**Kick-off memo: arc welding robot arm**

Fabrication shops that weld frames, brackets and pipe stubs cannot find enough welders. They run their own machines, and their own fitters repair them. For them we will build a six-axis welding robot arm on a floor stand, with its MIG torch fitted. Plan for 4,000 a year.

**What it must do**
- Carry 10 kg, with its centre of mass up to 120 mm ahead of the tool face and 100 mm off the last axis.
- Reach 1,420 mm from the waist axis to the wrist centre, over tables 800 mm high.
- Swing at least 300° at the waist, at 180°/s or more.
- Weld once round a pipe stub without stopping.
- Return to a taught point within ±0.1 mm.

**What it must fit**
- Tool face to ISO 9409-1-50-4-M6.
- Our 200 V controller cabinet.
- A 24 mm welding hose (350 A, 1.2 mm wire) that may not bend tighter than 60 mm radius. The feeder stands on the floor some metres away. The hose must not catch on work or clamps.
- A floor patch 500 mm square.
- A 250 kg shop hoist: keep the robot, stand and torch under 220 kg.

**Conditions**
- Two shifts a day in spatter and grinding dust, IP54.
- ISO 10218-1. The three largest axes need end stops that hold against the drive's full force.
- A fitter must be able to take out any motor without separating the arm's links.

**Cost and works**
- Build cost of €10,000 without the cabinet.
- We are a foundry and machine shop. We can hob and grind spur gears but cannot cut any other kind, and we have no furnace for heat-treating light alloys.

## Design

**1. What each axis has to hold**

I estimate the links at 14 kg (upper arm), 22 kg (elbow), 10 kg (forearm) and 3 kg (wrist). With the arm stretched level, J2 holds (14×0.30 + 22×0.70 + 10×1.05 + 3×1.27 + 10×1.49) × 9.81 ≈ 480 N m.

| Axis | Needs, N m | Drive rated / peak | Brake × ratio |
|---|---|---|---|
| J1 | acceleration only | 440 / 1,225 | 12 × 113.9 = 1,367 |
| J2 | 480 | 600 / 1,500 | 12 × 121 = 1,452 |
| J3 | 170 | 245 / 612 | 3.2 × 126 = 403 |
| J4 | 28 | 45 / 80 | 1.3 × 72 = 94 |
| J5 | 31 | 35 / 60 | 0.64 × 77 = 49 |
| J6 | 9.8 | 12 / 20 | 0.5 × 48 = 24 |

J5's figure includes 7 N m that comes back from J6's gears. J1 turns about 65 kg m² at full stretch, so its peak gives 1,225/65 = 19 rad/s² and reaches 210°/s in about 0.2 s.

**2. The hose runs through the arm**

Outside the forearm, a hose with a 60 mm bend limit needs a loop at least 2×60 + 24 = 144 mm across beside the wrist, just where the clamps are. I lead it in at the back of the elbow, through the forearm and out through the tool flange. The wrist's 35 mm bore has a liner of 24.6 mm inside diameter. At the tool face the bore narrows to 31.5 mm over the last 8 mm, and the liner ends behind that. Left at 35 mm, the mouth would be 3.5 mm too wide to centre a tool made for the standard's recess; 31.5 mm still passes the 24 mm hose. A fixed 38 mm conduit keeps the sliding hose off the wrist motors' leads.

**3. An elbow offset that leaves the bore open**

The links give 150 + 600 + √(200² + 640²) = 1,420 mm. The 200 mm offset lifts the forearm axis clear of the J3 motor, so the hose can enter from behind. With no offset, motor and hose would want the same place. A 430 mm pedestal puts the shoulder at 880 mm, close to table height.

**4. A wrist held on one side**

A fork would add a second leg beside the torch and make the wrist wider in a corner. One 35×95×15 crossed-roller bearing carries J5 from the right. The hose bows freely between the forearm's mouth and the wrist ring.

**5. A hollow waist**

A motor on the J1 axis would push the cables outside, where they would have to wrap through 340°. I set the motor 99 mm to the left. It drives a 22:77 spur pair and a hollow cycloidal reducer, 113.9:1 in all. Six cables rise through a 50 mm bore. About 750 mm of free length shares 170° each way, or 227° a metre, so I specify torsion cable for 360° a metre.

**6. Cycloidal reducers below, hypoid pairs above**

J1 to J3 use bought cycloidal reducers whose own angular-contact bearings carry the links. A hypoid ring of J4's size at J2 would see 1,500/0.058 = 26 kN at its teeth. At J4 it sees 80/0.058 = 1.4 kN. Three more cycloidal reducers are the alternative for the wrist axes, but I expect them to cost more than hypoid sets, so the cost target decides against them. Lapped hypoid sets are bought, as we cannot cut them. J4 runs in a 90×115×13 crossed-roller bearing and J6 in a 50×66×8.

**7. Taking J6's drive round the hose**

J6's motor lies in the forearm. Its hypoid pair turns a shaft on the J5 axis, then a 75:36 spur pair and an 18:50 bevel pair reach the hollow flange. Both meshes have fine backlash, 1.4 minutes each at the flange, or together about 0.035 mm at the wire. J6 travels 540°, enough for a full turn plus the approach.

**8. Keeping under 220 kg**

The castings that move are aluminium A356. The upper arm in iron of the same section would weigh 14 × 7.1/2.68 = 37 kg, and the extra 23 kg would take nearly all the margin. Its 9 mm walls see roughly 15 MPa at J2's peak. The base does not load the drives, so it is ductile iron, which also suits the stop lug.

**9. Stops**

At J1's peak, the 20 mm stop pin takes 1,225/0.127 = 9.6 kN at a 33 mm lever, or 403 MPa. 42CrMo4 at 32 HRC yields near 800 MPa. In a full-speed overrun the arm alone carries ½×65×3.67² ≈ 440 J. The pin is meant to bend then, and it slips out of the base for renewal. J2 and J3 meet polyurethane buffers.

**10. The torch**

Metres of hose with several bends would drag on a wire that is only pushed, so a second drive at the torch pulls it. A bought collision sensor sits behind it. Dowels and a keyed neck return the wire to its place after a change.

**How the pieces are made**

- Turret, elbow, forearm and wrist castings, and the motor covers: gravity die cast. At 4,000 a year the dies spread thinly, and the castings need less milling than sand castings. All the aluminium castings go out for T6 before machining.
- Upper arm and base: sand cast with cores, then milled.
- Pedestal: 220 mm square S235 tube with 8 mm wall, welded to plasma-cut plates. The top is ground after welding.
- Spur gears: 16MnCr5, hobbed and case-hardened; J6's 75:36 pair is ground after hardening.
- Cable and guide tubes, spacers, cap and flange: turned steel.
- Bracket, harness clamps, forearm side cover and flat rings: laser-cut sheet, bent where needed.
- Bought: motors with brakes and encoders, reducers, hypoid and bevel sets, bearings, seals, cable fittings, sensor and wire drive.

**Cables**

Motors and encoders have separate sockets on the base, of different size and key. Two trunks and the hose loop outside the upper arm to a bracket on the elbow. The bracket crosses the arm's plane in the one sector that the arm never enters.

**Order of assembly**

1. Weld and anchor the pedestal.
2. Build turret, J1 reducer, cable tube and base as one unit and bolt it down.
3. Fit the J1 motor and the J2 reducer and motor, then the upper arm.
4. Build wrist, forearm and elbow on the bench, with the J3 reducer in the elbow, and bolt the reducer's carrier to the upper arm.
5. Thread the remaining cables, grease, fit the side cover and the torch, and zero the axes with gauge pins. The motor covers go on earlier, each once the leads under it are plugged in.

**Service**

J1 and J2 motors come out under the shoulder cover, J3 and J4 under the elbow cover. For J5 and J6, the side cover and J6's ring gear come off, and the drive block then lifts out with both motors. The arm must be propped first, because each brake leaves with its motor.

**Check against the brief**

| Target | Verdict |
|---|---|
| 10 kg at the stated offsets | met on static torque with estimated masses; J5 is tightest, 31 of 35 N m, and whether the 4 N m left covers seal drag and the hose's stiffness is to be tested |
| Reach 1,420 mm, 800 mm tables | met, 1,420 mm; shoulder at 880 mm |
| Waist 300°, 180°/s | 340° met; 210°/s to be tested |
| Full turn round a stub | travel met, 540° at J6; the hose's twist to be tested |
| ±0.1 mm | not shown; the play of all six axes has to be added up at the wire, then tested |
| Tool face | met: bolt circle, 63 mm pilot, pin and 31.5 mm centre recess, which is 8 mm deep and open behind for the hose |
| 200 V | met by all six motors; the cabinet's data must still show a channel for each, with peaks of 28, 34, 17, 9, 5.5 and 4 A for J1 to J6, and inputs for their encoders |
| Hose radius 60 mm | to be tested; estimated 70 mm at J5's ends |
| Hose clear of work and clamps | to be tested; it is inside the arm from elbow to torch, but for the gap at J5, and hangs in an open loop beside the upper arm and another behind the elbow |
| Floor patch 500 mm | met, 410×370 mm |
| Under 220 kg | 196 kg estimated; to be weighed |
| IP54, two shifts a day | to be tested |
| ISO 10218-1 beyond the stops | to be assessed together with the cabinet |
| End stops | J1 pin met by calculation at the drive's peak, 403 of 800 MPa; for an overrun, the rotor's energy and the drive's push must be added to the 440 J and set against what the pin absorbs, about 420 J in 5° of J1's travel; its lug, the dog that meets it, J2 and J3 to be tested |
| Motors out, links joined | met |
| €10,000 | not costed, which needs suppliers' quotes before release; served by the hypoid wrist, the dies and one motor frame for J1 and J2 |

**Weak spots**

- J5's motor gears have about 0.1 mm of play at 16 mm radius. Through 38.5:1 that is some 0.07 mm at the wire. The torch's weight holds it to one side in most poses. J1's have 0.24 mm at 77 mm radius; through 32.54:1 that is some 0.18 mm at the wire at full stretch, and no weight holds it. If the sum over the axes is too much, J1's pair must be ground to a finer backlash.
- The hose slides and bends inside the arm, so it is a wearing part; its life in two shifts a day has to be found on a running arm.
- With J1 beyond −120°, the controller ends J2 at 140° instead of 160°, to clear the plugs on the base.

design.py (build123d, millimetres) builds the pieces and their assembly, and ends with product, the parts list, where each made piece names the folder of its shop programs. Its other words: bodies: what moves as one, the first standing still; joins: how the copies of a body hold; joints: a tree, each at 0 in the pose drawn; couples: gears, screws, belts and cables; cables: drawn only; order: each copy with the way it comes from, and how far; show: about six seconds of the product at work; stands: false if it is held, hung or bolted down; mounted: what a wall, door or bench holds; yearly: how many are made in a year; spec: the ratings, loads, sizes and flows of such a product; drives: what moves each axis; tools: tool points with their payload; tolerances: datums, sizes and fits that matter, by piece. Part 1 of 6:

FILE: design.py
"""Six-axis hollow-wrist arc welding robot, 1420 reach, 10 kg payload, on its pedestal, with a push-pull MIG torch."""

import functools
import math
from typing import NamedTuple

from build123d import *

# In each link's own frame x points forward, y to the robot's left and z up.

UP, DOWN, LEFT, RIGHT, FRONT, BACK = (0, 0, 1), (0, 0, -1), (0, 1, 0), (0, -1, 0), (1, 0, 0), (-1, 0, 0)
TURN_OVER = Rot(180, 0, 0)


def at(point, axis=UP, toward=None):
    """A place whose z lies along the axis."""
    return Location(Plane(point, x_dir=toward or (LEFT if axis[0] else FRONT), z_dir=axis))


class Bolts(NamedTuple):
    """A bolt circle."""
    size: int
    count: int
    circle: float
    start: float = 0

    def on(self, point, axis=UP):
        return [at(point, axis) * Rot(0, 0, self.start + 360 * k / self.count) * Pos(self.circle / 2, 0, 0) for k in range(self.count)]


class Holes(NamedTuple):
    """Like holes; the z of each place points out of the metal. kind: drill, jig drill (a 118 degree point), tap, ream, or jig ream (down to the drill's point). sink: a counterbore's diameter and depth."""
    kind: str
    d: float
    depth: float
    places: list
    sink: tuple = None


class Bore(NamedTuple):
    """A stepped bore with a lead-in: each step's diameter and its depth from the mouth. seats: the inner steps that have a lead-in too."""
    place: Location
    steps: list
    lead: float = 0.5
    seats: tuple = ()


class Motor(NamedTuple):
    square: float
    flange: float
    pilot: float
    bolts: Bolts
    shaft: float
    shoulder: float
    shaft_length: float
    stator: float
    brake: float
    encoder: float
    plug: float


class Reducer(NamedTuple):
    """Heights count from the carrier's face toward the motor."""
    flange_d: float
    flange_from: float
    flange_to: float
    spigot: float
    length: float
    carrier: float
    bore: float
    pins: int
    crank_circle: float
    case_bolts: Bolts
    carrier_bolts: Bolts
    ratio: float

    @property
    def sun(self):
        """The input pinion's pitch diameter: the ratio is 1 + pins x planet / sun."""
        return round(self.crank_circle / (1 + (self.ratio - 1) / self.pins), 1)


class Gear(NamedTuple):
    module: float
    teeth: int
    width: float
    bore: float
    hub_d: float
    hub: float
    backlash: float = 0.06  # of the module, off its teeth


class Bevel(NamedTuple):
    """One gear of a pair at right angles. shift: its profile shift, in modules."""
    module: float
    teeth: int
    mate: int
    width: float
    shift: float

    @property
    def cone(self):
        return math.atan2(self.teeth, self.mate)

    @property
    def heel(self):
        return self.module * math.hypot(self.teeth, self.mate) / 2

    def corner(self, inward, height, apex):
        """A sharp corner of the half section: so far in from the heel, and so many modules above the pitch cone."""
        scale, up = 1 - inward / self.heel, (height + self.shift) * self.module
        return (scale * (self.heel * math.sin(self.cone) + up * math.cos(self.cone)), apex + scale * (self.heel * math.cos(self.cone) - up * math.sin(self.cone)), 0)


class Bearing(NamedTuple):
    bore: float
    outside: float
    width: float
    split: float
    flange: float = 0


class Socket(NamedTuple):
    """A flange socket. contacts: the count, diameter and circle of each ring of pins."""
    y: float
    z: float
    d: float
    flange: float
    bolts: Bolts
    key_angle: float
    contacts: tuple


class Buffer(NamedTuple):
    """A stop that is struck from the side: its spigot takes the blow, and its screw holds it down."""
    d: float
    height: float
    spigot: float
    spigot_length: float
    screw: int
    grip: float


# Axes
PEDESTAL_HEIGHT = 430
SHOULDER_OFFSET, SHOULDER_HEIGHT = 150, 450
UPPER_ARM_LENGTH, ELBOW_OFFSET, FOREARM_LENGTH, WRIST_LENGTH = 600, 200, 640, 100
POSE = {"J1": -8, "J2": -21.5, "J3": 70, "J4": 0, "J5": 21, "J6": 30}
# The ranges are the controller's limits; the stops of J1, J2 and J3 lie beyond them. With J1 beyond -120, over the base's plugs, it ends J2 at 140.
TRAVEL = {"J1": (-170, 170), "J2": (-90, 160), "J3": (-215, 85), "J4": (-190, 190), "J5": (-140, 140), "J6": (-270, 270)}

FOOT = Pos(0, 0, PEDESTAL_HEIGHT) * Rot(0, 0, -90)
TURRET = FOOT * Rot(0, 0, POSE["J1"])
ARM = TURRET * Pos(SHOULDER_OFFSET, 0, SHOULDER_HEIGHT) * Rot(0, POSE["J2"], 0)
ELBOW = ARM * Pos(0, 0, UPPER_ARM_LENGTH) * Rot(0, POSE["J3"], 0)
FOREARM = ELBOW * Pos(0, 0, ELBOW_OFFSET) * Rot(POSE["J4"], 0, 0)
WRIST = FOREARM * Pos(FOREARM_LENGTH, 0, 0) * Rot(0, POSE["J5"], 0)
TOOL = WRIST * Pos(WRIST_LENGTH, 0, 0) * Rot(POSE["J6"], 0, 0)

# Standards and fits
DRAFT = 1.5
SLIP, WIDE_SLIP = 0.03, 0.08  # off a shaft or spigot, and off one of over 100
TIGHT, BEARING_FIT, LIP = 0.04, 0.01, 0.6  # interference of a pressed piece, of a bearing's ring and of a seal's lip
EDGE = 0.5
DOWEL_POSITION = 0.02  # diameter of the zone
CLAMP_GAP = 0.15  # a ring that clamps a bearing stands this far off its seat
SHIM = 0.5  # nominal: each hypoid and bevel mesh is set by the choice of its ring's and its pinion's shim
PRELOAD = 0.02  # a spacer is ground so much short of its bearings' span: about 250 N
CLOCK_PIN, ZERO_PIN = 6, 4  # the dowel that clocks a flange; the pins of the gauge that bridges an axis at its zero
CORD, GROOVE_DEPTH, GROOVE_WIDTH, FACE_GROOVE_WIDTH = 2, 1.5, 2.8, 3  # ISO 3601 O-rings, squeezed 25%
GASKET_T, GASKET_SET = 1, 0.8  # free and squeezed
STRIP_T, STRIP_SET = 6, 4  # the covers' sponge strip, free and squeezed
STRIP_GIVE = (STRIP_T - STRIP_SET) / 2
LEAD_IN, LEAD_IN_LENGTH = 2, 3.6  # ISO 6194: the cone on which a shaft enters its lip seal
GROUND_BACKLASH = 0.01  # of the module, off teeth that are ground or lapped after hardening
PRESSURE = math.radians(20)
PITCH = {3: 0.5, 4: 0.7, 5: 0.8, 6: 1, 8: 1.25, 10: 1.5, 12: 1.75, 16: 2}
CLEARANCE = {3: 3.4, 4: 4.5, 5: 5.5, 6: 6.6, 8: 9, 10: 11, 12: 13.5, 16: 18}  # ISO 273
HEAD = {3: (5.5, 2.5), 4: (7, 3), 5: (8.5, 4), 6: (10, 5), 8: (13, 6), 10: (16, 8), 12: (18, 10), 16: (24, 14)}  # ISO 4762: head, key
WASHER = {8: (8.4, 16, 1.6), 10: (10.5, 20, 2), 16: (17, 30, 3)}  # ISO 7089, 300 HV
KEY = {8: (2, 1), 9: (3, 1.4), 11: (4, 1.8), 12: (4, 1.8), 16: (5, 2.3), 22: (6, 2.8)}  # DIN 6885: width, depth in the hub

# Motors, reducers, gears and bearings
MAIN_MOTOR = Motor(130, 14, 110, Bolts(8, 4, 145, 45), 22, 12, 45.5, 118, 38, 32, 22)
ELBOW_MOTOR = Motor(80, 9, 70, Bolts(6, 4, 90, 45), 16, 8, 34.5, 112, 36, 24, 14)
ROLL_MOTOR = Motor(60, 6, 50, Bolts(4, 4, 70, 45), 11, 7, 25.5, 74, 30, 20, 14)
WRIST_MOTOR = Motor(40, 5, 30, Bolts(4, 4, 46, 45), 8, 8, 22.5, 76, 30, 20, 14)
BEND_MOTOR = WRIST_MOTOR._replace(stator=86, brake=26, encoder=18)
J1_REDUCER = Reducer(222, 7, 74, 180, 82, 150, 60, 52, 113, Bolts(10, 8, 200, 22.5), Bolts(10, 12, 120, 15), 32.54)
J2_REDUCER = Reducer(183, 16, 34, 148, 62, 124, 24, 40, 70, Bolts(8, 12, 166, 15), Bolts(10, 12, 96, 15), 121)
J3_REDUCER = Reducer(133, 14, 30, 108, 56, 90, 20, 40, 52.8, Bolts(6, 12, 121, 15), Bolts(8, 10, 68), 126)
CRANKS, INPUT_HUBS, INPUT_NOSE = 3, {"J2": 34, "J3": 26}, 11  # an input gear: its hub, and how far its pinion ends beyond the motor's shaft
J1_PINION, CENTRE_GEAR = Gear(2, 22, 20, 22, 34, 14), Gear(2, 77, 16, 70, 76, 4)
J4_PINION, J4_WHEEL = Gear(1, 26, 12, 11, 20, 7), Gear(1, 52, 10, 9, 19, 6)
WRIST_PINION, WRIST_WHEEL = Gear(0.8, 20, 10, 8, 13, 5), Gear(0.8, 40, 8, 8, 19, 2.5)
# The two meshes behind J6's hypoid leave 1.4 minutes of play each at the flange: together 0.035 at the wire's end.
CROSS_GEAR, J6_GEAR = Gear(1, 75, 7, 0, 15.5, 0.5, GROUND_BACKLASH), Gear(1, 36, 8, 12, 19.5, 1, GROUND_BACKLASH)
BEVEL_PINION, BEVEL_RING = Bevel(1.2, 18, 50, 8, 0.38), Bevel(1.2, 50, 18, 8, -0.38)
J4_HYPOID, J5_HYPOID, J6_HYPOID, J6_BEVEL = 72 / 2, 77 / 2, 54 / 3, BEVEL_RING.teeth / BEVEL_PINION.teeth
CENTRE_BEARING = Bearing(70, 90, 10, 78)
J4_BEARING, J5_BEARING, J6_BEARING = Bearing(90, 115, 13, 103), Bearing(35, 95, 15, 65), Bearing(50, 66, 8, 57.5)
PINION_BEARING, CROSS_BEARING = Bearing(12, 32, 10, 20), Bearing(12, 24, 6, 15.8, 26.5)
BEVEL_NECK_BEARING, BEVEL_TAIL_BEARING = Bearing(17, 26, 5, 19.9), Bearing(6, 15, 5, 8.9)
BEARING_FLANGE = 1.5


def centres(pinion, wheel):
    return pinion.module * (pinion.teeth + wheel.teeth) / 2


def oblong(u0, u1, v0, v1, r):
    """A rectangle's corner circles. An outline is a list of circles (u, v, radius), anticlockwise; a negative radius is hollow."""
    return [(u0 + r, v0 + r, r), (u1 - r, v0 + r, r), (u1 - r, v1 - r, r), (u0 + r, v1 - r, r)]


def square(width, r, u=0, v=0):
    return oblong(u - width / 2, u + width / 2, v - width / 2, v + width / 2, r)


def corners(width, z, axis=UP):
    return [at((x, y, z), axis) for x, y, _ in square(width, 0)]


def ring(bore, outside, z0, z1):
    return [(bore / 2, z0), (outside / 2, z0), (outside / 2, z1), (bore / 2, z1)]


def spacer(bearing, span):
    """A sleeve between the inner rings of two bearings that stand back to back: the end screw draws them onto it, which sets their preload."""
    inside, outside, length = bearing.bore / 2 + 0.05, bearing.split / 2 - 0.1, span - 2 * bearing.width - PRELOAD
    return [(inside, 0), (outside, 0), (outside, length), (inside, length)]


def tapped(bolts, point, axis, depth):
    return Holes("tap", bolts.size, depth, bolts.on(point, axis))


def passing(bolts, point, axis, depth, sink=None):
    return Holes("drill", CLEARANCE[bolts.size], depth, bolts.on(point, axis), sink)


def mating(holes, frame=Location()):
    """The same holes in the piece that lies against them; frame: where the first piece stands in it."""
    return holes._replace(places=[frame * place * TURN_OVER for place in holes.places])


def clocking(bolts, circle, z):
    """A dowel's hole, midway between the first two bolts. Two such holes shut the dowel in endwise."""
    return Holes("ream", CLOCK_PIN, CLOCK_PIN + 0.2, Bolts(0, 1, circle, bolts.start + 180 / bolts.count).on((0, 0, z)))


def case_dowel(reducer):
    return clocking(reducer.case_bolts, reducer.case_bolts.circle, reducer.flange_to)


def carrier_dowel(reducer):
    return mating(clocking(reducer.carrier_bolts, reducer.carrier - 14, 0))


def zero_holes(*places):
    return Holes("jig ream", ZERO_PIN, 5, list(places))


def washer_seat(bolts):
    _, outside, thickness = WASHER[bolts.size]
    return (outside + 1, SPOT + thickness)


def buffer_hole(buffer, place):
    seat = buffer.spigot_length + 0.5
    return Holes("tap", buffer.screw, seat + 2 * buffer.screw + 2, [place], (buffer.spigot, seat))


# Pedestal
FLOOR_PLATE_FRONT, FLOOR_PLATE_T, ANCHORS = [(100, -100, 25), (160, 50, 45), (135, 215, 30)], 20, [(155, 30), (140, 175)]
FLOOR_PLATE = FLOOR_PLATE_FRONT + [(-x, y, r) for x, y, r in FLOOR_PLATE_FRONT[::-1]]
COLUMN_WIDTH, COLUMN_WALL, COLUMN_CORNER = 220, 8, 20
FOOT_PLATE, FOOT_BOLT_SQUARE, TOP_PLATE_T, VENT_D = square(320, 22), 280, 19.6, 60  # the top plate is ground flat after welding
COLUMN_LENGTH = PEDESTAL_HEIGHT - FLOOR_PLATE_T - TOP_PLATE_T
FLOOR_PLATE_HOLES = {"anchors": Holes("drill", 18, FLOOR_PLATE_T, [at((way * x, y, FLOOR_PLATE_T)) for x, y in ANCHORS for way in (-1, 1)])}
FOOT_PIN, BESIDE_BOLT = 12, 105  # two dowels place the robot, in a hole and a slot of its foot
FOOT_PINS = [(FOOT_BOLT_SQUARE / 2, way * BESIDE_BOLT) for way in (-1, 1)]
TOP_PLATE_HOLES = {
    "foot bolts": Holes("tap", 16, TOP_PLATE_T, corners(FOOT_BOLT_SQUARE, TOP_PLATE_T)),
    "dowels": Holes("jig ream", FOOT_PIN, TOP_PLATE_T + 1, [at((x, y, TOP_PLATE_T)) for x, y in FOOT_PINS]),
}

# Base
FOOT_T, SPOT = 20, 2
BASE_R, BASE_BELLY_R, BASE_TOP_R, BASE_WALL = 154, 151, 126, 8
BASE_BELLY_Z, BASE_BELLY, BASE_SHOULDER = 90, 400, 32  # where the bell turns in, and the radii of its flank and shoulder
DECK_UNDER, DECK_TOP, BOSS_TOP, BOSS_R, DECK_HOLE_R = 178, 191, 200, 84, 46
J1_FACE = 196
BOX_REAR, BOX_HALF, BOX_TOP, BOX_FRAME = -205, 90, 166, 14  # connector box
BOX_WINDOW = oblong(-66, 66, 34, 146, 10)
STOP_CIRCLE, STOP_ANGLE, STOP_SEAT, STOP_LUG_R = 127, -120, 194, 28
J1_BUFFER_AT = Rot(0, 0, STOP_ANGLE) * Pos(STOP_CIRCLE, 0, STOP_SEAT)
# In an overrun at full speed the stop pin, quenched and tempered, bends at about 40 kN and takes up 420 J in 5 degrees; it is then renewed.
# Its thick shank slips into the base, where a set screw keeps it. The lug then bears 170 to 270 MPa; its iron, EN-GJS-500-7, yields at 320.
STOP_PIN_D, STOP_SHANK_D, STOP_PIN_SUNK, STOP_PIN_PROUD, STOP_PIN_BLEND, J1_BUFFER_D = 20, 30, 72, 40, 2, 26
STOP_PIN = [*ring(0, STOP_SHANK_D - SLIP, -STOP_PIN_SUNK, -STOP_PIN_BLEND)[:3], (STOP_PIN_D / 2, -STOP_PIN_BLEND, STOP_PIN_BLEND), (STOP_PIN_D / 2, STOP_PIN_PROUD), (0, STOP_PIN_PROUD)]
STOP_SCREW_R, STOP_SCREW_Z, STOP_SCREW_LENGTH = STOP_LUG_R + 1, -42, 12
# Each reducer is greased from the motor's side and lets the old grease out on the carrier's: J1 by a way through its carrier and a rib under the deck.
J1_WAY_Y, J1_WAY_D, J1_WAY_O_RING, J1_OUTLET_Y, J1_OUTLET_Z, J1_OUTLET_RIB_R = 66, 5, 8, 132, 175, 8
BASE_PAD = oblong(-11, 11, 100, J1_OUTLET_Y + 0.8, 4)  # on the left for that outlet, on the right for the zero gauge
EYEBOLT_Y = 145
FOOT_SLOT_PLAY, FOOT_PIN_DEPTH = 2, FOOT_PIN + 1
PLATE_SCREWS = [(y, z) for y in (-73, 73) for z in (32, 90, 148)]
BASE_BORES = {
    "J1 carrier pilot": Bore(at((0, 0, BOSS_TOP)), [(J1_REDUCER.carrier, BOSS_TOP - J1_FACE)]),
    "stop pin": Bore(J1_BUFFER_AT, [(STOP_SHANK_D, STOP_PIN_SUNK)]),
}
BASE_HOLES = {
    "foot bolts": Holes("drill", 18, FOOT_T + SPOT, corners(FOOT_BOLT_SQUARE, FOOT_T + SPOT), (32, SPOT)),
    "J1 carrier screws": passing(J1_REDUCER.carrier_bolts, (0, 0, DECK_UNDER), DOWN, BOSS_TOP + 3 - DECK_UNDER, (19, SPOT)),
    "J1 carrier dowel": mating(carrier_dowel(J1_REDUCER), Pos(0, 0, J1_FACE)),
    "stop pin screw": Holes("tap", 6, STOP_SCREW_R - STOP_SHANK_D / 2 + 3, [J1_BUFFER_AT * at((STOP_SCREW_R, 0, STOP_SCREW_Z), FRONT)]),
    "grease way": Holes("jig drill", J1_WAY_D, J1_FACE - J1_OUTLET_Z, [at((0, J1_WAY_Y, J1_FACE))]),
    "outlet way": Holes("jig drill", 6.8, J1_OUTLET_Y - J1_WAY_Y, [at((0, J1_OUTLET_Y, J1_OUTLET_Z), LEFT)]),
    "grease outlet": Holes("tap", 8, 14, [at((0, J1_OUTLET_Y, J1_OUTLET_Z), LEFT)]),
    "foot dowel": Holes("ream", FOOT_PIN, FOOT_PIN_DEPTH, [at((*FOOT_PINS[0], 0), DOWN)]),
    # For four DIN 580 eyebolts, by which the folded arm is slung
    "eyebolts": Holes("tap", 10, FOOT_T + SPOT, [at((u * BESIDE_BOLT, v * EYEBOLT_Y, FOOT_T + SPOT)) for u in (-1, 1) for v in (-1, 1)], (26, SPOT)),
    "zero": zero_holes(at((0, -J1_OUTLET_Y, J1_OUTLET_Z), RIGHT)),
    "earth": Holes("tap", 5, 13, [at((-79, 0, DECK_UNDER), DOWN, BACK)], (19, SPOT)),
    "connector plate": Holes("tap", 5, 9, [at((BOX_REAR, y, z), BACK) for y, z in PLATE_SCREWS]),
}

# Connector plate and battery board
CONNECTOR_PLATE, PLATE_T = oblong(-80, 80, 24, 156, 6), 5
PLATE_INSIDE = BOX_REAR - GASKET_SET
PLATE_AT = at((PLATE_INSIDE - PLATE_T, 0, 0), FRONT)
# Power: earth, the six phases of J1 and J2, and a ring for the twelve other phases, the six brakes and their two returns. Signal: four for each encoder.
POWER_SOCKET = Socket(-33, 62, 54, 64, Bolts(4, 4, 74, 45), 90, ((1, 3.6, 0), (6, 3.6, 20), (20, 2, 40)))
SIGNAL_SOCKET = Socket(34, 62, 38, 48, Bolts(4, 4, 54, 45), 210, ((8, 1, 12), (16, 1, 24)))
SOCKETS = [POWER_SOCKET, SIGNAL_SOCKET]
BATTERY_Z, BATTERY_EARS, BOARD_Z = 123, (-59, 59), 118
BATTERY_LEAD = (-45, BATTERY_Z)
BOARD_SIZE, BOARD_T, BOARD_PLUG_U, STANDOFF = (70, 44), 1.6, 22, 10
BOARD_HOLES = [(u, v) for u in (-30, 30) for v in (-17, 17)]
PLATE_HOLES = {
    "sockets": Holes("tap", 4, PLATE_T, [p for socket in SOCKETS for p in socket.bolts.on((socket.y, socket.z, 0), DOWN)]),
    "battery box": Holes("tap", 4, PLATE_T, [at((y, BATTERY_Z, 0), DOWN) for y in BATTERY_EARS]),
    "standoffs": Holes("drill", 4.2, PLATE_T, [at((u, BOARD_Z + v, 0), DOWN) for u, v in BOARD_HOLES]),
}

# Turret
TURRET_UNDER, TURRET_TOP = J1_FACE + J1_REDUCER.flange_to, 337
J1_MOTOR_Y, J1_MOTOR_Z = centres(J1_PINION, CENTRE_GEAR), 332
CENTRE_GEAR_Z, CENTRE_BEARING_Z, J1_SEAL_Z = 288, 308, 320
CENTRE_GEAR_BOLTS, CABLE_TUBE_BOLTS = Bolts(5, 6, 90), Bolts(4, 3, 78)
TURRET_PARTING, TURRET_WALL_Y, GUSSET_Y, J2_CASE_Y, J2_MOTOR_Y, J2_RING_R = -12, -24, -60, -68, 12, 98
J2_FACE = J2_CASE_Y - J2_REDUCER.flange_to
TURRET_PLAN = [(-12, -12, 106), (12, -12, 106), (62, 140, 32), (-62, 140, 32)]
TURRET_SIDE = [(-120, TURRET_UNDER), (132, TURRET_UNDER), (174, 304), (174, TURRET_TOP - 4), (TURRET_PARTING, TURRET_TOP), (-120, TURRET_TOP - 2.5)]
GUSSET = [(-70, 310, 8), (164, 292, 14), (200, 352, -22), (160, 440, 70), (100, 470, 30), (40, 436, -12), (-62, 408, 16)]
# The floor is cored out above the gears, round the bosses of the bearing and of the screws, and so is the gusset from inside the cover
FLOOR_ROOM, FLOOR_ROOM_Z, CENTRE_BOSS_R, SCREW_BOSS_R = [(0, -4, 101), (60, 132, 26), (-60, 132, 26)], (303, 319), 54, 11
GUSSET_ROOM, GUSSET_ROOM_DEPTH = [(58, 351, 8), (104, 350, 7), (SHOULDER_OFFSET, SHOULDER_HEIGHT, -92), (57, 408, 7)], 34
HARNESS_WINDOW, GUSSET_POCKET = oblong(-56, 40, 318, 404, 12), oblong(120, 164, 298, 354, 10)
SHOULDER_RIM = [(-62, 305, 20), (178, 312, 27), (160, 432, 80), (175, 474, 64), (-62, 518, 20)]
SHOULDER_SCREWS = [(-54, 528), (50, 528), (-72, 445), (199, 322)]
J1_DOG_AT = Rot(0, 0, STOP_ANGLE + 180) * at((STOP_CIRCLE, 0, TURRET_UNDER), DOWN, LEFT)
DOG_HALF, DOG_WIDTH, DOG_FOOT, DOG_STEM, DOG_HEIGHT, DOG_BLEND, DOG_PIN, DOG_PIN_SUNK = 39, 25, 25, 16, 50, 8.5, 16, 24
DOG_SCREWS, DOG_SINK, FORGING_DRAFT = Bolts(12, 2, 54), 7, 5
J1_DOG_HOLES = {"screws": passing(DOG_SCREWS, (0, 0, DOG_FOOT), UP, DOG_FOOT, (19, DOG_SINK)), "dowel": Holes("ream", DOG_PIN, DOG_PIN + 1, [at((0, 0, 0), DOWN)])}
HOSE_EYE_AT = at((-96, -44, TURRET_TOP - 3))
WAIST_HOLE_D, WAIST_CLAMP_SCREWS, WAIST_CLAMP_T, WAIST_INSERT_SUNK = 60, [(-43, 8), (43, 8)], 8, 3


def on_j2(y):
    return (SHOULDER_OFFSET, y, SHOULDER_HEIGHT)


TURRET_BORES = {
    "J1 spigot, gear room, bearing and seal": Bore(at((0, 0, TURRET_UNDER), DOWN), [(180, 10), (164, 37), (CENTRE_BEARING.outside, 48), (82, 49), (72, 58), (WAIST_HOLE_D, 68)], 1, (2, 4)),
    "J1 motor pilot and pinion room": Bore(at((0, J1_MOTOR_Y, J1_MOTOR_Z)), [(MAIN_MOTOR.pilot, 5), (54, 56)]),
    "J2 spigot, gear room and motor pilot": Bore(at(on_j2(J2_CASE_Y), RIGHT), [(148, 30), (128, 42), (MAIN_MOTOR.pilot, J2_MOTOR_Y - J2_CASE_Y)], 1),
}
TURRET_HOLES = {
    "J1 case screws": tapped(J1_REDUCER.case_bolts, (0, 0, TURRET_UNDER), DOWN, 22),
    "J1 case dowel": mating(case_dowel(J1_REDUCER), Pos(0, 0, J1_FACE)),
    "J2 case dowel": mating(case_dowel(J2_REDUCER), at(on_j2(J2_FACE), LEFT)),
    "J1 dog": Holes("tap", DOG_SCREWS.size, 25, [J1_DOG_AT * place for place in DOG_SCREWS.on((0, 0, 0))]),
    "J1 dog dowel": Holes("ream", DOG_PIN, DOG_PIN_SUNK, [J1_DOG_AT]),
    "zero": zero_holes(at((0, -118, TURRET_UNDER + 10), RIGHT), at((SHOULDER_OFFSET + J2_RING_R - 1, -55, SHOULDER_HEIGHT), FRONT)),
    "J1 motor": tapped(MAIN_MOTOR.bolts, (0, J1_MOTOR_Y, J1_MOTOR_Z), UP, 18),
    "J2 case screws": tapped(J2_REDUCER.case_bolts, on_j2(J2_CASE_Y), RIGHT, 19),
    "J2 motor": tapped(MAIN_MOTOR.bolts, on_j2(J2_MOTOR_Y), LEFT, 18),
    "cover screws": Holes("drill", 6, TURRET_PARTING - TURRET_WALL_Y, [at((x, TURRET_WALL_Y, z), RIGHT) for x, z in SHOULDER_SCREWS], (11, SPOT)),
    "hose eye": Holes("tap", 8, 22, [HOSE_EYE_AT * Pos(0, 0, 3)], (24, 3)),
    "grease nipples": Holes("tap", 6, 14, [at((0, -76, TURRET_TOP)), at((SHOULDER_OFFSET, -33, SHOULDER_HEIGHT + J2_RING_R))], (14, 4)),
    "waist clamp": Holes("tap", 5, 11, [at((x, y, TURRET_TOP)) for x, y in WAIST_CLAMP_SCREWS], (16, SPOT)),
}
TURRET_HOLES["grease ways"] = Holes("drill", 5, 38, TURRET_HOLES["grease nipples"].places)
CABLE_TUBE_R, CABLE_TUBE_PILOT, CABLE_TUBE_END = 28, 18, 137  # the pilot centres it before its end meets the seal
CABLE_TUBE_TRACK = [(CABLE_TUBE_R, CABLE_TUBE_PILOT), (CABLE_TUBE_R, CABLE_TUBE_END - LEAD_IN_LENGTH, 0)]
CABLE_TUBE = [(25, -5, 4), (44, -5), (44, 0), (30 - SLIP / 2, 0), (30 - SLIP / 2, CABLE_TUBE_PILOT), *CABLE_TUBE_TRACK,
              (CABLE_TUBE_R - LEAD_IN, CABLE_TUBE_END, 0), (25, CABLE_TUBE_END)]
CABLE_TUBE_HOLES = {"flange screws": passing(CABLE_TUBE_BOLTS, (0, 0, -5), DOWN, 5)}
CENTRE_GEAR_HOLES = {"sleeve screws": passing(CENTRE_GEAR_BOLTS, (0, 0, CENTRE_GEAR.width), UP, CENTRE_GEAR.width, (10, 6))}

# Shoulder cover: facets are a point and the outward normal
SHOULDER_WALL, COVER_WALL, REBATE_SPARE = 6, 5, 1
SHOULDER_END_Y, SHOULDER_ROUND = 302, 9
SHOULDER_END = [(-52, 378, 20), (158, 382, 27), (192, 446, 30), (189, 496, 32), (-52, 509, 20)]
HUMP_FROM, HUMP, HUMP_END = 42, oblong(-56, 66, 470, 560, 14), oblong(-48, 58, 470, 552, 14)
SHOULDER_FACETS = [((150, SHOULDER_END_Y, 450), (1, 3, 0)), ((20, SHOULDER_END_Y, 450), (-1, 1, 0)), ((100, SHOULDER_END_Y, 520), (0, 1, 1.6))]

# Upper arm: rows are height, rear edge, front edge and outer face
ARM_INNER, ARM_RIM, ARM_PARTING, HUB_OUTER, HUB_FLOOR, ARM_WALL = -90, -88, -122, -160, -126, 9
ARM_ROWS = [(20, -88, 88, -150), (70, -81, 86, -166), (130, -61, 77, -182), (200, -47, 70, -191), (270, -43, 70, -194),
            (340, -42, 71, -194), (410, -42, 72, -192), (470, -45, 72, -186), (530, -55, 69, -169), (585, -64, 64, -148)]
ARM_INNER_CORNER, ARM_OUTER_CORNER = 13, 24
ARM_ROOM, GATE_FLAT_Z = (118, 506), -99.7
J3_CASE_Y = -70
J3_FACE = J3_CASE_Y - J3_REDUCER.flange_to
HUBS = [(0, 101, 68), (UPPER_ARM_LENGTH, 77, 49)]  # height, radius, radius of the screws' pocket
CORE_HOLES, CORE_HOLE_D = [(6, 222), (13, 355), (20, 484)], 34
CLAMP_Y, CLAMP_X, CLAMP_HEIGHTS, CLAMP_SPAN = -196, 13, (180, 460), 88
BUFFER_PAD, BUFFER_PAD_Y, BUFFER_Z = oblong(-24, 42, 140, 182, 8), -70, 160
J2_BUFFER, J3_BUFFER = Buffer(42, 38, 26, 16, 16, 17), Buffer(36, 25, 22, 14, 12, 12)
BUFFER_BOSS_R, BUFFER_BOSS_Y = 20, -130
J3_LUG, J3_LUG_Y, J3_LUG_ANGLE = oblong(77, 108, -31, 31, 6), -64, 25  # the elbow's buffer meets it at 88 and at -218 degrees
ARM_BORES = {
    "J2 recess and pilot": Bore(at((0, ARM_RIM, 0), LEFT), [(187, 10), (J2_REDUCER.carrier, ARM_RIM - J2_FACE)]),
    "J3 recess and pilot": Bore(at((0, ARM_RIM, UPPER_ARM_LENGTH), LEFT), [(138, 8), (J3_REDUCER.carrier, ARM_RIM - J3_FACE)]),
}
ARM_HOLES = {
    "J2 carrier screws": passing(J2_REDUCER.carrier_bolts, (0, HUB_FLOOR, 0), RIGHT, 30, washer_seat(J2_REDUCER.carrier_bolts)),
    "J3 carrier screws": passing(J3_REDUCER.carrier_bolts, (0, HUB_FLOOR, UPPER_ARM_LENGTH), RIGHT, 30, washer_seat(J3_REDUCER.carrier_bolts)),
    "clamps": Holes("tap", 5, 12, [at((CLAMP_X + way * CLAMP_SPAN / 2, CLAMP_Y, z), RIGHT) for z in CLAMP_HEIGHTS for way in (-1, 1)]),
    "J2 carrier dowel": mating(carrier_dowel(J2_REDUCER), at((0, J2_FACE, 0), LEFT)),
    "J3 carrier dowel": mating(carrier_dowel(J3_REDUCER), at((0, J3_FACE, UPPER_ARM_LENGTH), LEFT)),
    "buffer": buffer_hole(J2_BUFFER, at((0, BUFFER_PAD_Y, BUFFER_Z), LEFT)),
    "grease outlets": Holes("tap", 8, 13, [at((0, HUB_FLOOR, z), RIGHT) for z, _, _ in HUBS]),
    "outlet ways": Holes("drill", 6.8, 30, [at((0, HUB_FLOOR, z), RIGHT) for z, _, _ in HUBS]),
    "switch cam": Holes("tap", 8, 12, [at((31, BUFFER_PAD_Y, BUFFER_Z + 10), LEFT)]),  # blanked until a limit switch's cam is fitted
    "zero": zero_holes(*[at((way[0] * (r - 0.4), -108, z), way) for (z, r, _), way in zip(HUBS, (FRONT, BACK))]),
}
CLAMP_T, CLAMP_WIDTH, CLAMP_LENGTH, CLAMP_ROOM = 2, 20, 100, (66, 39)

# Elbow housing
BARREL_R, BARREL_REAR, BARREL_FRONT, BARREL_ROOM_R = 80, -56, 63, 71
BARREL_END_R, BARREL_CROWN, NOSE_X, NOSE_ROUND = 78, 600, 67, 30
REAR_WALL, REAR_SEAT_D = BARREL_REAR - 4.5, 2 * BARREL_END_R + 1
BARREL = [(0, REAR_WALL - 1), (BARREL_END_R, REAR_WALL - 1), (BARREL_R, 0, BARREL_CROWN), (BARREL_END_R - 2, NOSE_X - 1, NOSE_ROUND), (0, NOSE_X + 1)]
ELBOW_RIM_Y, ELBOW_WALL_Y, J3_MOTOR_Y, J3_RING_R = -20, -32, -5, 73
ELBOW_RIM = [(-92, -62, 26), (20, -56, 30), (58, -28, 30), (74, 79, 14), (-104, 79, 14)]
ELBOW_SCREWS = [(-108, 0), (-60, -77), (77, -35), (66, 83)]
NECK_FOOT, NECK_RIGHT, NECK_WEB_Y = 95, -50, -53
NECK_POCKETS, NECK_POCKET_DEPTH = ([(20, -6, 8), (52, -6, 8), (38, 46, 22), (20, 62, 8)], oblong(-50, -11, -19, -6, 6)), 26
NECK_WEB = [(0, 10, 56), (0, 112, 48)]
NECK_RIBS, NECK_RIB_HEIGHT = [oblong(x - 6, x + 6, 102, 176, 5) for x in (-10, 25)], 4
J3_BUFFER_Y, J3_BUFFER_Z = -59, 106
ELBOW_DECK, ELBOW_DECK_Y, DECK_FLAT_X = oblong(-119, 18, 95, 113, 3), 88, -118.5
GEAR_CASE_Z, J4_MOTOR_Z, DECK_SEAT_Z = 92, 55, 109
J4_SHAFT_X, J4_SHAFT_Y = -33, 38
J4_MOTOR_X = J4_SHAFT_X - centres(J4_PINION, J4_WHEEL)
GEAR_CASE = oblong(-103, 2, -4, 80, 8)
GEAR_CASE_SCREWS = [(J4_MOTOR_X, 2), (J4_MOTOR_X, 74), (-4, 14), (-6, 71)]
LEAD_SLOT = oblong(-111, -85, -20, -3, 6)  # the socket box's plugs pass through it
SOCKET_BOX_X, SOCKET_BOX_HALF, SOCKET_BOX_ENDS, SOCKET_BOX_HEIGHT, SOCKET_BOX_SCREWS = -98, 20, (-31, 88), 60, (8, 52)
SOCKET_BOX_ARCH, SOCKET_BOX_ROUND = 50, 15
# The trunks end in a junction box on the wall, whose face lies flush in the cover. Each gland: y, across flats, length; M25 and M20 to EN 62444.
JUNCTION_REAR, JUNCTION_FRONT, JUNCTION_Z, JUNCTION_HALF, JUNCTION_GLANDS = 44, 89, 54, 20, [(26, 29, 24), (-5, 24, 22)]
JUNCTION, JUNCTION_SCREWS = oblong(ELBOW_RIM_Y - 20, 44, JUNCTION_Z - JUNCTION_HALF, JUNCTION_Z + JUNCTION_HALF, 4), [(66, 64), (80, 44)]
JUNCTION_HOLES = Holes("tap", 6, 12, [at((x, ELBOW_RIM_Y, z), RIGHT) for x, z in JUNCTION_SCREWS])
# A bracket takes the trunks across the upper arm's plane under the forearm, in the one sector that the arm never enters
BRACKET_T, BRACKET_X, BRACKET_END_Y, BRACKET_EDGES, BRACKET_EAR = 4, 169, -165, (73, 129), 9
TRUNK_CLAMP_T, TRUNK_CLAMP_WIDTH, TRUNK_CLAMP_WAYS, TRUNK_CLAMP_SCREWS = 24, 26, (110, 90), (79, 123)
BRACKET_HEIGHT = ELBOW_WALL_Y - BRACKET_END_Y
BRACKET_HOLES = {"clamp": Holes("tap", 5, BRACKET_T, [at((BRACKET_X, v, BRACKET_HEIGHT - TRUNK_CLAMP_WIDTH / 2), FRONT) for v in TRUNK_CLAMP_SCREWS])}
# The welding hose crosses beside the trunks, and passes between the neck and the upper arm. One clip guides it on their clamp and one on the neck
NECK_CLIP_AT, CLIP_T, CLIP_WIDTH, CLIP_EYE = at((-33, NECK_WEB_Y, 114), RIGHT, UP), 3, 14, Pos(23, 0, 18)
J4_BEARING_X, J4_SHOULDER_D, J4_SEAL_D, J4_SEAL_WIDTH = 31, 106, 115, 9
REAR_PILOT, REAR_SPIGOT, REAR_GROOVE_Z = 135, 12, -7
RETAINER_D, RETAINER_T, RETAINER_SEAT_X = 133, 5, J4_BEARING_X + CLAMP_GAP  # the bearing goes in from behind, and this ring clamps it to the nose
REAR_LEAD_IN, REAR_LEAD_ANGLE = 2, 30  # for the cover's O-ring
RETAINER_BOLTS, REAR_BOLTS, J4_RING_BOLTS, PINION_HOUSING_BOLTS = Bolts(4, 12, 124), Bolts(4, 6, 146, 30), Bolts(5, 10, 80), Bolts(4, 3, 48)


def on_j4(x):
    return (x, 0, ELBOW_OFFSET)


def on_j4_shaft(z):
    return (J4_SHAFT_X, J4_SHAFT_Y, z)


ELBOW_BORES = {
    "J3 spigot, gear room and motor pilot": Bore(at((0, J3_CASE_Y, 0), RIGHT), [(108, 28), (96, 34), (ELBOW_MOTOR.pilot, J3_MOTOR_Y - J3_CASE_Y)], 1),
    "nose face": Bore(at(on_j4(NOSE_X + 1), FRONT), [(J4_SEAL_D + 8, NOSE_X + 1 - BARREL_FRONT)], 0),
    "J4 seal seat": Bore(at(on_j4(BARREL_FRONT), FRONT), [(J4_SEAL_D, J4_SEAL_WIDTH), (J4_SHOULDER_D, BARREL_FRONT - J4_BEARING_X + 4)]),
    "J4 bearing seat": Bore(at(on_j4(RETAINER_SEAT_X), BACK), [(J4_BEARING.outside, J4_BEARING.width - CLAMP_GAP)]),
    "retainer seat": Bore(at(on_j4(RETAINER_SEAT_X - 8), BACK), [(REAR_PILOT, 8)], 0),
    "buffer seat": Bore(at((0, J3_BUFFER_Y - SPOT, J3_BUFFER_Z), RIGHT), [(J3_BUFFER.d + 2, SPOT)], 0),
    "rear cover seat": Bore(at(on_j4(REAR_WALL), BACK), [(REAR_SEAT_D, BARREL_REAR - REAR_WALL)], 0),
    "rear cover pilot": Bore(at(on_j4(BARREL_REAR), BACK), [(REAR_PILOT, 18)], 0),
    "pinion housing seat": Bore(at(on_j4_shaft(GEAR_CASE_Z), DOWN), [(38, 38), (26, 60)]),
}
ELBOW_HOLES = {
    "J3 case screws": tapped(J3_REDUCER.case_bolts, (0, J3_CASE_Y, 0), RIGHT, 16),
    "J3 case dowel": mating(case_dowel(J3_REDUCER), at((0, J3_FACE, 0), LEFT)),
    "buffer": buffer_hole(J3_BUFFER, at((0, J3_BUFFER_Y, J3_BUFFER_Z), RIGHT)),
    "zero": zero_holes(at((0.8 - J3_RING_R, -58, 0), BACK), at((0, 0, ELBOW_OFFSET + BARREL_R - 0.5))),
    "J3 motor": tapped(ELBOW_MOTOR.bolts, (0, J3_MOTOR_Y, 0), LEFT, 13),
    "retainer": tapped(RETAINER_BOLTS, on_j4(RETAINER_SEAT_X), BACK, 12),
    "rear cover": tapped(REAR_BOLTS, on_j4(BARREL_REAR), BACK, 10),
    "pinion housing": tapped(PINION_HOUSING_BOLTS, on_j4_shaft(GEAR_CASE_Z), DOWN, 12),
    "gear case": Holes("tap", 5, 15, [at((x, y, GEAR_CASE_Z), DOWN) for x, y in GEAR_CASE_SCREWS]),
    "hose clip": Holes("tap", 5, 11, [NECK_CLIP_AT]),
    "socket box": Holes("tap", 4, 10, [at((SOCKET_BOX_X, y, DECK_SEAT_Z)) for y in SOCKET_BOX_SCREWS]),
    "junction box": Holes("drill", CLEARANCE[JUNCTION_HOLES.d], ELBOW_RIM_Y - ELBOW_WALL_Y, [at((x, ELBOW_WALL_Y, z), RIGHT) for x, z in JUNCTION_SCREWS]),
    "cover screws": Holes("drill", 6, ELBOW_RIM_Y - ELBOW_WALL_Y, [at((x, ELBOW_WALL_Y, z), RIGHT) for x, z in ELBOW_SCREWS], (11, SPOT)),
    "grease nipple": Holes("tap", 6, 14, [at((0, -39, -J3_RING_R), DOWN)], (11, 4)),
}
ELBOW_HOLES["grease way"] = Holes("drill", 5, 28, ELBOW_HOLES["grease nipple"].places)
RETAINER_HOLES = {"screws": passing(RETAINER_BOLTS, (0, 0, RETAINER_T), UP, RETAINER_T)}
REAR_COVER = [(31, -REAR_SPIGOT), ((REAR_PILOT - WIDE_SLIP) / 2, -REAR_SPIGOT), ((REAR_PILOT - WIDE_SLIP) / 2, 0), (BARREL_END_R, 0, 0), (BARREL_END_R - 0.4, 8, 7), (31, 8)]
REAR_COVER_HOLES = {"screws": passing(REAR_BOLTS, (0, 0, 8), UP, 8, (8, 4)), "grease nipple": Holes("tap", 6, REAR_SPIGOT + 8, [at((-52, 0, 8))]), "grease outlet": Holes("tap", 6, REAR_SPIGOT + 8, [at((27, 50, 8))])}
GUIDE_TUBE_R, GUIDE_TUBE_END = 30, -46  # the cover's spigot centres it before its end meets the seal
GUIDE_TUBE_TRACK = [(GUIDE_TUBE_R, GUIDE_TUBE_END + LEAD_IN_LENGTH, 0), (GUIDE_TUBE_R, -REAR_SPIGOT)]
GUIDE_TUBE = [(27, GUIDE_TUBE_END), (GUIDE_TUBE_R - LEAD_IN, GUIDE_TUBE_END, 0), *GUIDE_TUBE_TRACK, (31 + TIGHT, -REAR_SPIGOT), (31 + TIGHT, 8),
              (35, 8), (35, 12), (27, 12, 3)]
PINION_SEAT, PINION_SHOULDER, J4_BEARING_SPAN, PINION_FLANGE_T = PINION_BEARING.outside - BEARING_FIT, 27, 40, 6
PINION_HOUSING_END = PINION_FLANGE_T - J4_BEARING_SPAN
PINION_SEATS = [(d / 2, PINION_FLANGE_T - depth) for d, depth in ((PINION_SEAT, 0), (PINION_SEAT, PINION_BEARING.width), (PINION_SHOULDER, PINION_BEARING.width))]
PINION_HOUSING = [(19 - SLIP / 2, PINION_HOUSING_END), (19 - SLIP / 2, 0), (29 - SLIP / 2, 0), (29 - SLIP / 2, PINION_FLANGE_T), *PINION_SEATS,
                  *[(r, PINION_HOUSING_END + PINION_FLANGE_T - z) for r, z in PINION_SEATS[::-1]]]
PINION_HOUSING_HOLES = {"screws": passing(PINION_HOUSING_BOLTS, (0, 0, PINION_FLANGE_T), UP, PINION_FLANGE_T)}
J4_COLLAR = J4_WHEEL.width + J4_WHEEL.hub + J4_BEARING_SPAN + SHIM
J4_PINION_SPACER = spacer(PINION_BEARING, J4_BEARING_SPAN)
GEAR_CASE_BORES = {
    "wheel room": Bore(at(on_j4_shaft(GEAR_CASE_Z)), [(58 + 2 * GROOVE_WIDTH, GROOVE_DEPTH), (58, 24), (20, 30)], 0),
    "motor pilot and pinion room": Bore(at((J4_MOTOR_X, J4_SHAFT_Y, J4_MOTOR_Z), DOWN), [(ROLL_MOTOR.pilot, 4), (32, 34)]),
}
GEAR_CASE_HOLES = {
    "motor": tapped(ROLL_MOTOR.bolts, (J4_MOTOR_X, J4_SHAFT_Y, J4_MOTOR_Z), DOWN, 8),
    "screws": Holes("drill", CLEARANCE[5], GEAR_CASE_Z - J4_MOTOR_Z, [at((x, y, GEAR_CASE_Z)) for x, y in GEAR_CASE_SCREWS]),
}

# Elbow cover
ELBOW_END_Y, ELBOW_ROUND = 202, 7
ELBOW_END = [(-66, -48, 22), (25, -45, 20), (68, -22, 14), (70, 75, 12), (-87, 75, 12)]
ELBOW_FACETS = [((-60, ELBOW_END_Y, -45), (-1, 0.7, -0.3)), ((40, ELBOW_END_Y, -10), (0.4, 1, -0.2))]
ELBOW_BOSS = (8, 22, 20, 11)  # x, z, radius, height
# A collar stands round the J4 gear case, and carries the strip up against the deck
ELBOW_COLLAR, COLLAR_END_Y, COLLAR_TOP, COLLAR_RISE = oblong(-117, 12, 68, 110, 8), 87, 91.3, 1

# Forearm tube
TUBE_REAR, SEAM_X, TUBE_FLANGE_X = -11, 310, 290
TUBE_SHOULDER_X = J4_BEARING_X + J4_BEARING.width
SEAM_BOLTS, SEAM_PILOT, SEAM_BORE, SEAM_SPIGOT, SEAM_RECESS, SEAM_SEAT_X = Bolts(6, 6, 70, -30), 82, 55, 3, 3.5, 328  # the screws go in through the sleeve's mouth
# A conduit keeps the torch's hose off the wrist's leads. It stands still with the elbow, and the seam turns round it on a ring
CONDUIT_D, CONDUIT_WALL, CONDUIT_ENDS, CONDUIT_PLAY = 38, 1.5, (BARREL_REAR - 8, 372), 0.6
CONDUIT_RING_D, CONDUIT_RING_T, RING_NOTCH_R, RING_NOTCH_HALF, RING_GATE = 61, 6, 22, 14, 6
CONDUIT_RING_X = SEAM_X + SEAM_SPIGOT - CONDUIT_RING_T
TUBE_REAR_END = [(35.5, TUBE_REAR), (45 + BEARING_FIT / 2, TUBE_REAR), (45 + BEARING_FIT / 2, TUBE_SHOULDER_X), (50, TUBE_SHOULDER_X), (50, 74, 0)]
TUBE_FRONT_END = [(46, SEAM_X, 0), ((SEAM_PILOT - SLIP) / 2, SEAM_X), ((SEAM_PILOT - SLIP) / 2, SEAM_X + SEAM_SPIGOT), (CONDUIT_RING_D / 2, SEAM_X + SEAM_SPIGOT),
                  (CONDUIT_RING_D / 2, CONDUIT_RING_X), (SEAM_BORE / 2, CONDUIT_RING_X), (SEAM_BORE / 2, TUBE_FLANGE_X, 0)]
TUBE_ROOM = [(35.5, TUBE_FLANGE_X, 3), (38.5, 265), (42, 80), (35.5, 45, 0)]
FOREARM_TUBE = TUBE_REAR_END + TUBE_FRONT_END + TUBE_ROOM
TUBE_HOLES = {
    "ring gear": tapped(J4_RING_BOLTS, (0, 0, TUBE_REAR), DOWN, 14),
    "seam screws": tapped(SEAM_BOLTS, (0, 0, SEAM_X + SEAM_SPIGOT), UP, 17),
    "seam dowel": clocking(SEAM_BOLTS, SEAM_BOLTS.circle, SEAM_X + SEAM_SPIGOT)._replace(kind="jig ream"),
    "zero": zero_holes(at((0, 50, 74), LEFT)),
}
J4_RING_X, J4_RING_WEB, J4_SEAL_SHOULDER = TUBE_REAR + 3, 13, 6
J4_SPACER = [(45.1, J4_RING_X + SHIM), (50, J4_RING_X + SHIM), (50, J4_BEARING_X), (45.1, J4_BEARING_X)]

# Forearm housing
SLEEVE_R, SLEEVE_BORE_R, MOUTH_X = 50, 43, 482
CASE_R, CASE_INNER, CASE_OUTER, CASE_SLOPE_X = 54, -58, -112, 350
PLINTH_Y, PLINTH_X = -37, 545
TROUGH, TROUGH_FLOOR, TROUGH_STEP_X, SHELF_Y, CHAMBER_Y = oblong(328, 588, -44, 44, 5), -44, 531, -69, -82
BLOCK_Y, J5_BEARING_Y = -72.5, -74
J5_SEAL_SHAFT, J5_SEAL_D, J5_SEAL_WIDTH = 67, 75, 6
BLOCK_PAD = oblong(TROUGH_STEP_X, 577, -26, 26, 4)
BLOCK_SCREWS, BLOCK_DOWELS = (545, 563), (537, 571)
J5_OUTER_BOLTS, J5_INNER_BOLTS = Bolts(4, 8, 83, 22.5), Bolts(4, 8, 45, 22.5)
LEAD_WINDOW, SEAM_SEAT_WIDTH = oblong(331, 373, -22, 22, 6), 6
MOTOR_PLATE_X, MOTOR_PLATE_T, BULKHEAD_HALF, BULKHEAD_Y = 496, 13, 45.5, -42.5  # the motor plate shuts the gears' grease room off from the motors
BULKHEAD_SEAT = oblong(MOTOR_PLATE_X - 9, MOTOR_PLATE_X + MOTOR_PLATE_T + 9, -BULKHEAD_HALF, BULKHEAD_HALF, 8)
CASE_RIBS, CASE_RIB_R = (420, 475), 9
SIDE_COVER_T, COVER_R, COVER_SCREW_R, COVER_PITCH = 3, 53.5, 48, 55

SIDE_COVER_SCREWS = [(FOREARM_LENGTH - k * COVER_PITCH, z) for k in range(6) for z in (-COVER_SCREW_R, COVER_SCREW_R)] + [
    (FOREARM_LENGTH + COVER_SCREW_R * math.cos(math.radians(a)), COVER_SCREW_R * math.sin(math.radians(a))) for a in (-30, 30)]


def on_j5(y):
    return (FOREARM_LENGTH, y, 0)


def case_outline(x, r):
    """Square at x, round about the J5 axis."""
    return [(x, -r, 0), (FOREARM_LENGTH, 0, r), (x, r, 0)]


SIDE_COVER, GASKET_HALF = case_outline(CASE_SLOPE_X, COVER_R), 42.5
GASKET_WINDOWS = [oblong(CASE_SLOPE_X + 11, MOTOR_PLATE_X - 2, -GASKET_HALF, GASKET_HALF, 0), case_outline(MOTOR_PLATE_X + MOTOR_PLATE_T, GASKET_HALF)]
FOREARM_BORES = {
    "seam pilot": Bore(at((SEAM_X, 0, 0), BACK), [(SEAM_PILOT, SEAM_RECESS), (SEAM_BORE, 22)]),
    "J5 bearing seat": Bore(at(on_j5(CASE_INNER), LEFT), [(J5_BEARING.outside, CASE_INNER - J5_BEARING_Y), (J5_SEAL_D, CASE_INNER - J5_BEARING_Y + J5_SEAL_WIDTH + CLAMP_GAP),
                                                          (J5_SEAL_D - 1.5, CASE_INNER - CHAMBER_Y + 1)], seats=(1,)),
}
FOREARM_HOLES = {
    "seam screws": passing(SEAM_BOLTS, (SEAM_X + SEAM_RECESS, 0, 0), BACK, SEAM_SEAT_X - SEAM_X - SEAM_RECESS),
    "seam dowel": mating(clocking(SEAM_BOLTS, SEAM_BOLTS.circle, SEAM_X + SEAM_RECESS), at((0, 0, 0), FRONT)),
    "zero": zero_holes(at((FOREARM_LENGTH, -78, CASE_R - 0.4))),
    "J5 bearing": tapped(J5_OUTER_BOLTS, on_j5(J5_BEARING_Y), LEFT, 9),
    "drive block": Holes("tap", 5, 10.5, [at((x, BLOCK_Y, 0), RIGHT) for x in BLOCK_SCREWS]),
    "dowels": Holes("ream", 4, 7, [at((x, BLOCK_Y, 0), RIGHT) for x in BLOCK_DOWELS]),
    "covers": Holes("tap", 4, 9, [at((x, CASE_OUTER, z), RIGHT) for x, z in SIDE_COVER_SCREWS]),
    "grease plugs": Holes("tap", 12, CASE_INNER - SHELF_Y, [at((560, CASE_INNER, z), LEFT) for z in (-33, 33)]),
}

# Wrist drive block and motor plate
WRIST_SHAFTS = {"J5": (-91, 21), "J6": (-93, -21)}
WRIST_MOTORS = {name: (y + centres(WRIST_PINION, WRIST_WHEEL), z) for name, (y, z) in WRIST_SHAFTS.items()}
BLOCK_REAR, BLOCK_STEP_X, BLOCK_FRONT = MOTOR_PLATE_X + MOTOR_PLATE_T, 528, 582
BLOCK_INNER, BLOCK_OUTER, BLOCK_HALF = -47, -111.8, 42
WRIST_WHEEL_X, WHEEL_ROOM_D, PINION_ROOM = BLOCK_REAR + 1, 34.6, (20, 14)
WHEEL_ROOM = WRIST_WHEEL_X + WRIST_WHEEL.width + WRIST_WHEEL.hub - BLOCK_REAR
WRIST_COLLAR = BLOCK_FRONT + SHIM - WRIST_WHEEL_X
WRIST_PINION_SPACER = spacer(PINION_BEARING, BLOCK_FRONT - BLOCK_REAR - WHEEL_ROOM)
PLATE_TIES, PLATE_TIE_Y, PLATE_DOWELS = [(-105, way * 38) for way in (-1, 1)], -62, (-105, -74)  # two screws from the motors' side and one from the block's
BLOCK_BORES = {
    **{f"{name} pinion room": Bore(at((BLOCK_REAR, y, z), BACK), [PINION_ROOM], 0) for name, (y, z) in WRIST_MOTORS.items()},
    **{f"{name} shaft way": Bore(at((BLOCK_FRONT, y, z), FRONT), [(PINION_SHOULDER, BLOCK_FRONT - BLOCK_REAR)], 0) for name, (y, z) in WRIST_SHAFTS.items()},
    **{f"{name} wheel room and bearing": Bore(at((BLOCK_REAR, y, z), BACK), [(WHEEL_ROOM_D, WHEEL_ROOM), (PINION_SEAT, WHEEL_ROOM + PINION_BEARING.width)], seats=(1,))
       for name, (y, z) in WRIST_SHAFTS.items()},
    **{f"{name} front bearing": Bore(at((BLOCK_FRONT, y, z), FRONT), [(PINION_SEAT, PINION_BEARING.width)]) for name, (y, z) in WRIST_SHAFTS.items()},
}
BLOCK_HOLES = {
    "motor plate": Holes("tap", 4, 8.5, [at((BLOCK_REAR, y, z), BACK) for y, z in PLATE_TIES]),
    "motor plate dowels": Holes("ream", 4, 6, [at((BLOCK_REAR, y, 0), BACK) for y in PLATE_DOWELS]),
    "tie screw": Holes("drill", CLEARANCE[4], BLOCK_STEP_X - BLOCK_REAR, [at((BLOCK_STEP_X, PLATE_TIE_Y, 0), FRONT)], (8, 6)),
    "grease ways": Holes("drill", 6, BLOCK_STEP_X - BLOCK_REAR, [at((BLOCK_REAR, y + 5, z), BACK) for y, z in WRIST_MOTORS.values()]),
    "screws": Holes("drill", CLEARANCE[5], BLOCK_Y - BLOCK_OUTER, [at((x, BLOCK_OUTER, 0), RIGHT) for x in BLOCK_SCREWS], (10, 18)),
    "dowels": Holes("ream", 4, 6, [at((x, BLOCK_Y, 0), LEFT) for x in BLOCK_DOWELS]),
}
BULKHEAD = oblong(CASE_OUTER, BULKHEAD_Y, -BULKHEAD_HALF, BULKHEAD_HALF, 0)  # between the milled seat and the cover's gasket
BULKHEAD_PLAY, SEAL_T, SEAL_GROOVE, SEAL_SET, SEAL_SQUEEZE = 0.3, 3, 4.4, 3, 0.6


def bulkhead(within):
    (outer, low, _), _, (inner, high, _), _ = BULKHEAD
    return oblong(outer + within, inner - within, low + within, high - within, 0)


WRIST_MOTOR_O_RING = WRIST_MOTOR.pilot + 2 * CORD  # in a groove of its own, which leaves the pilot its whole bore
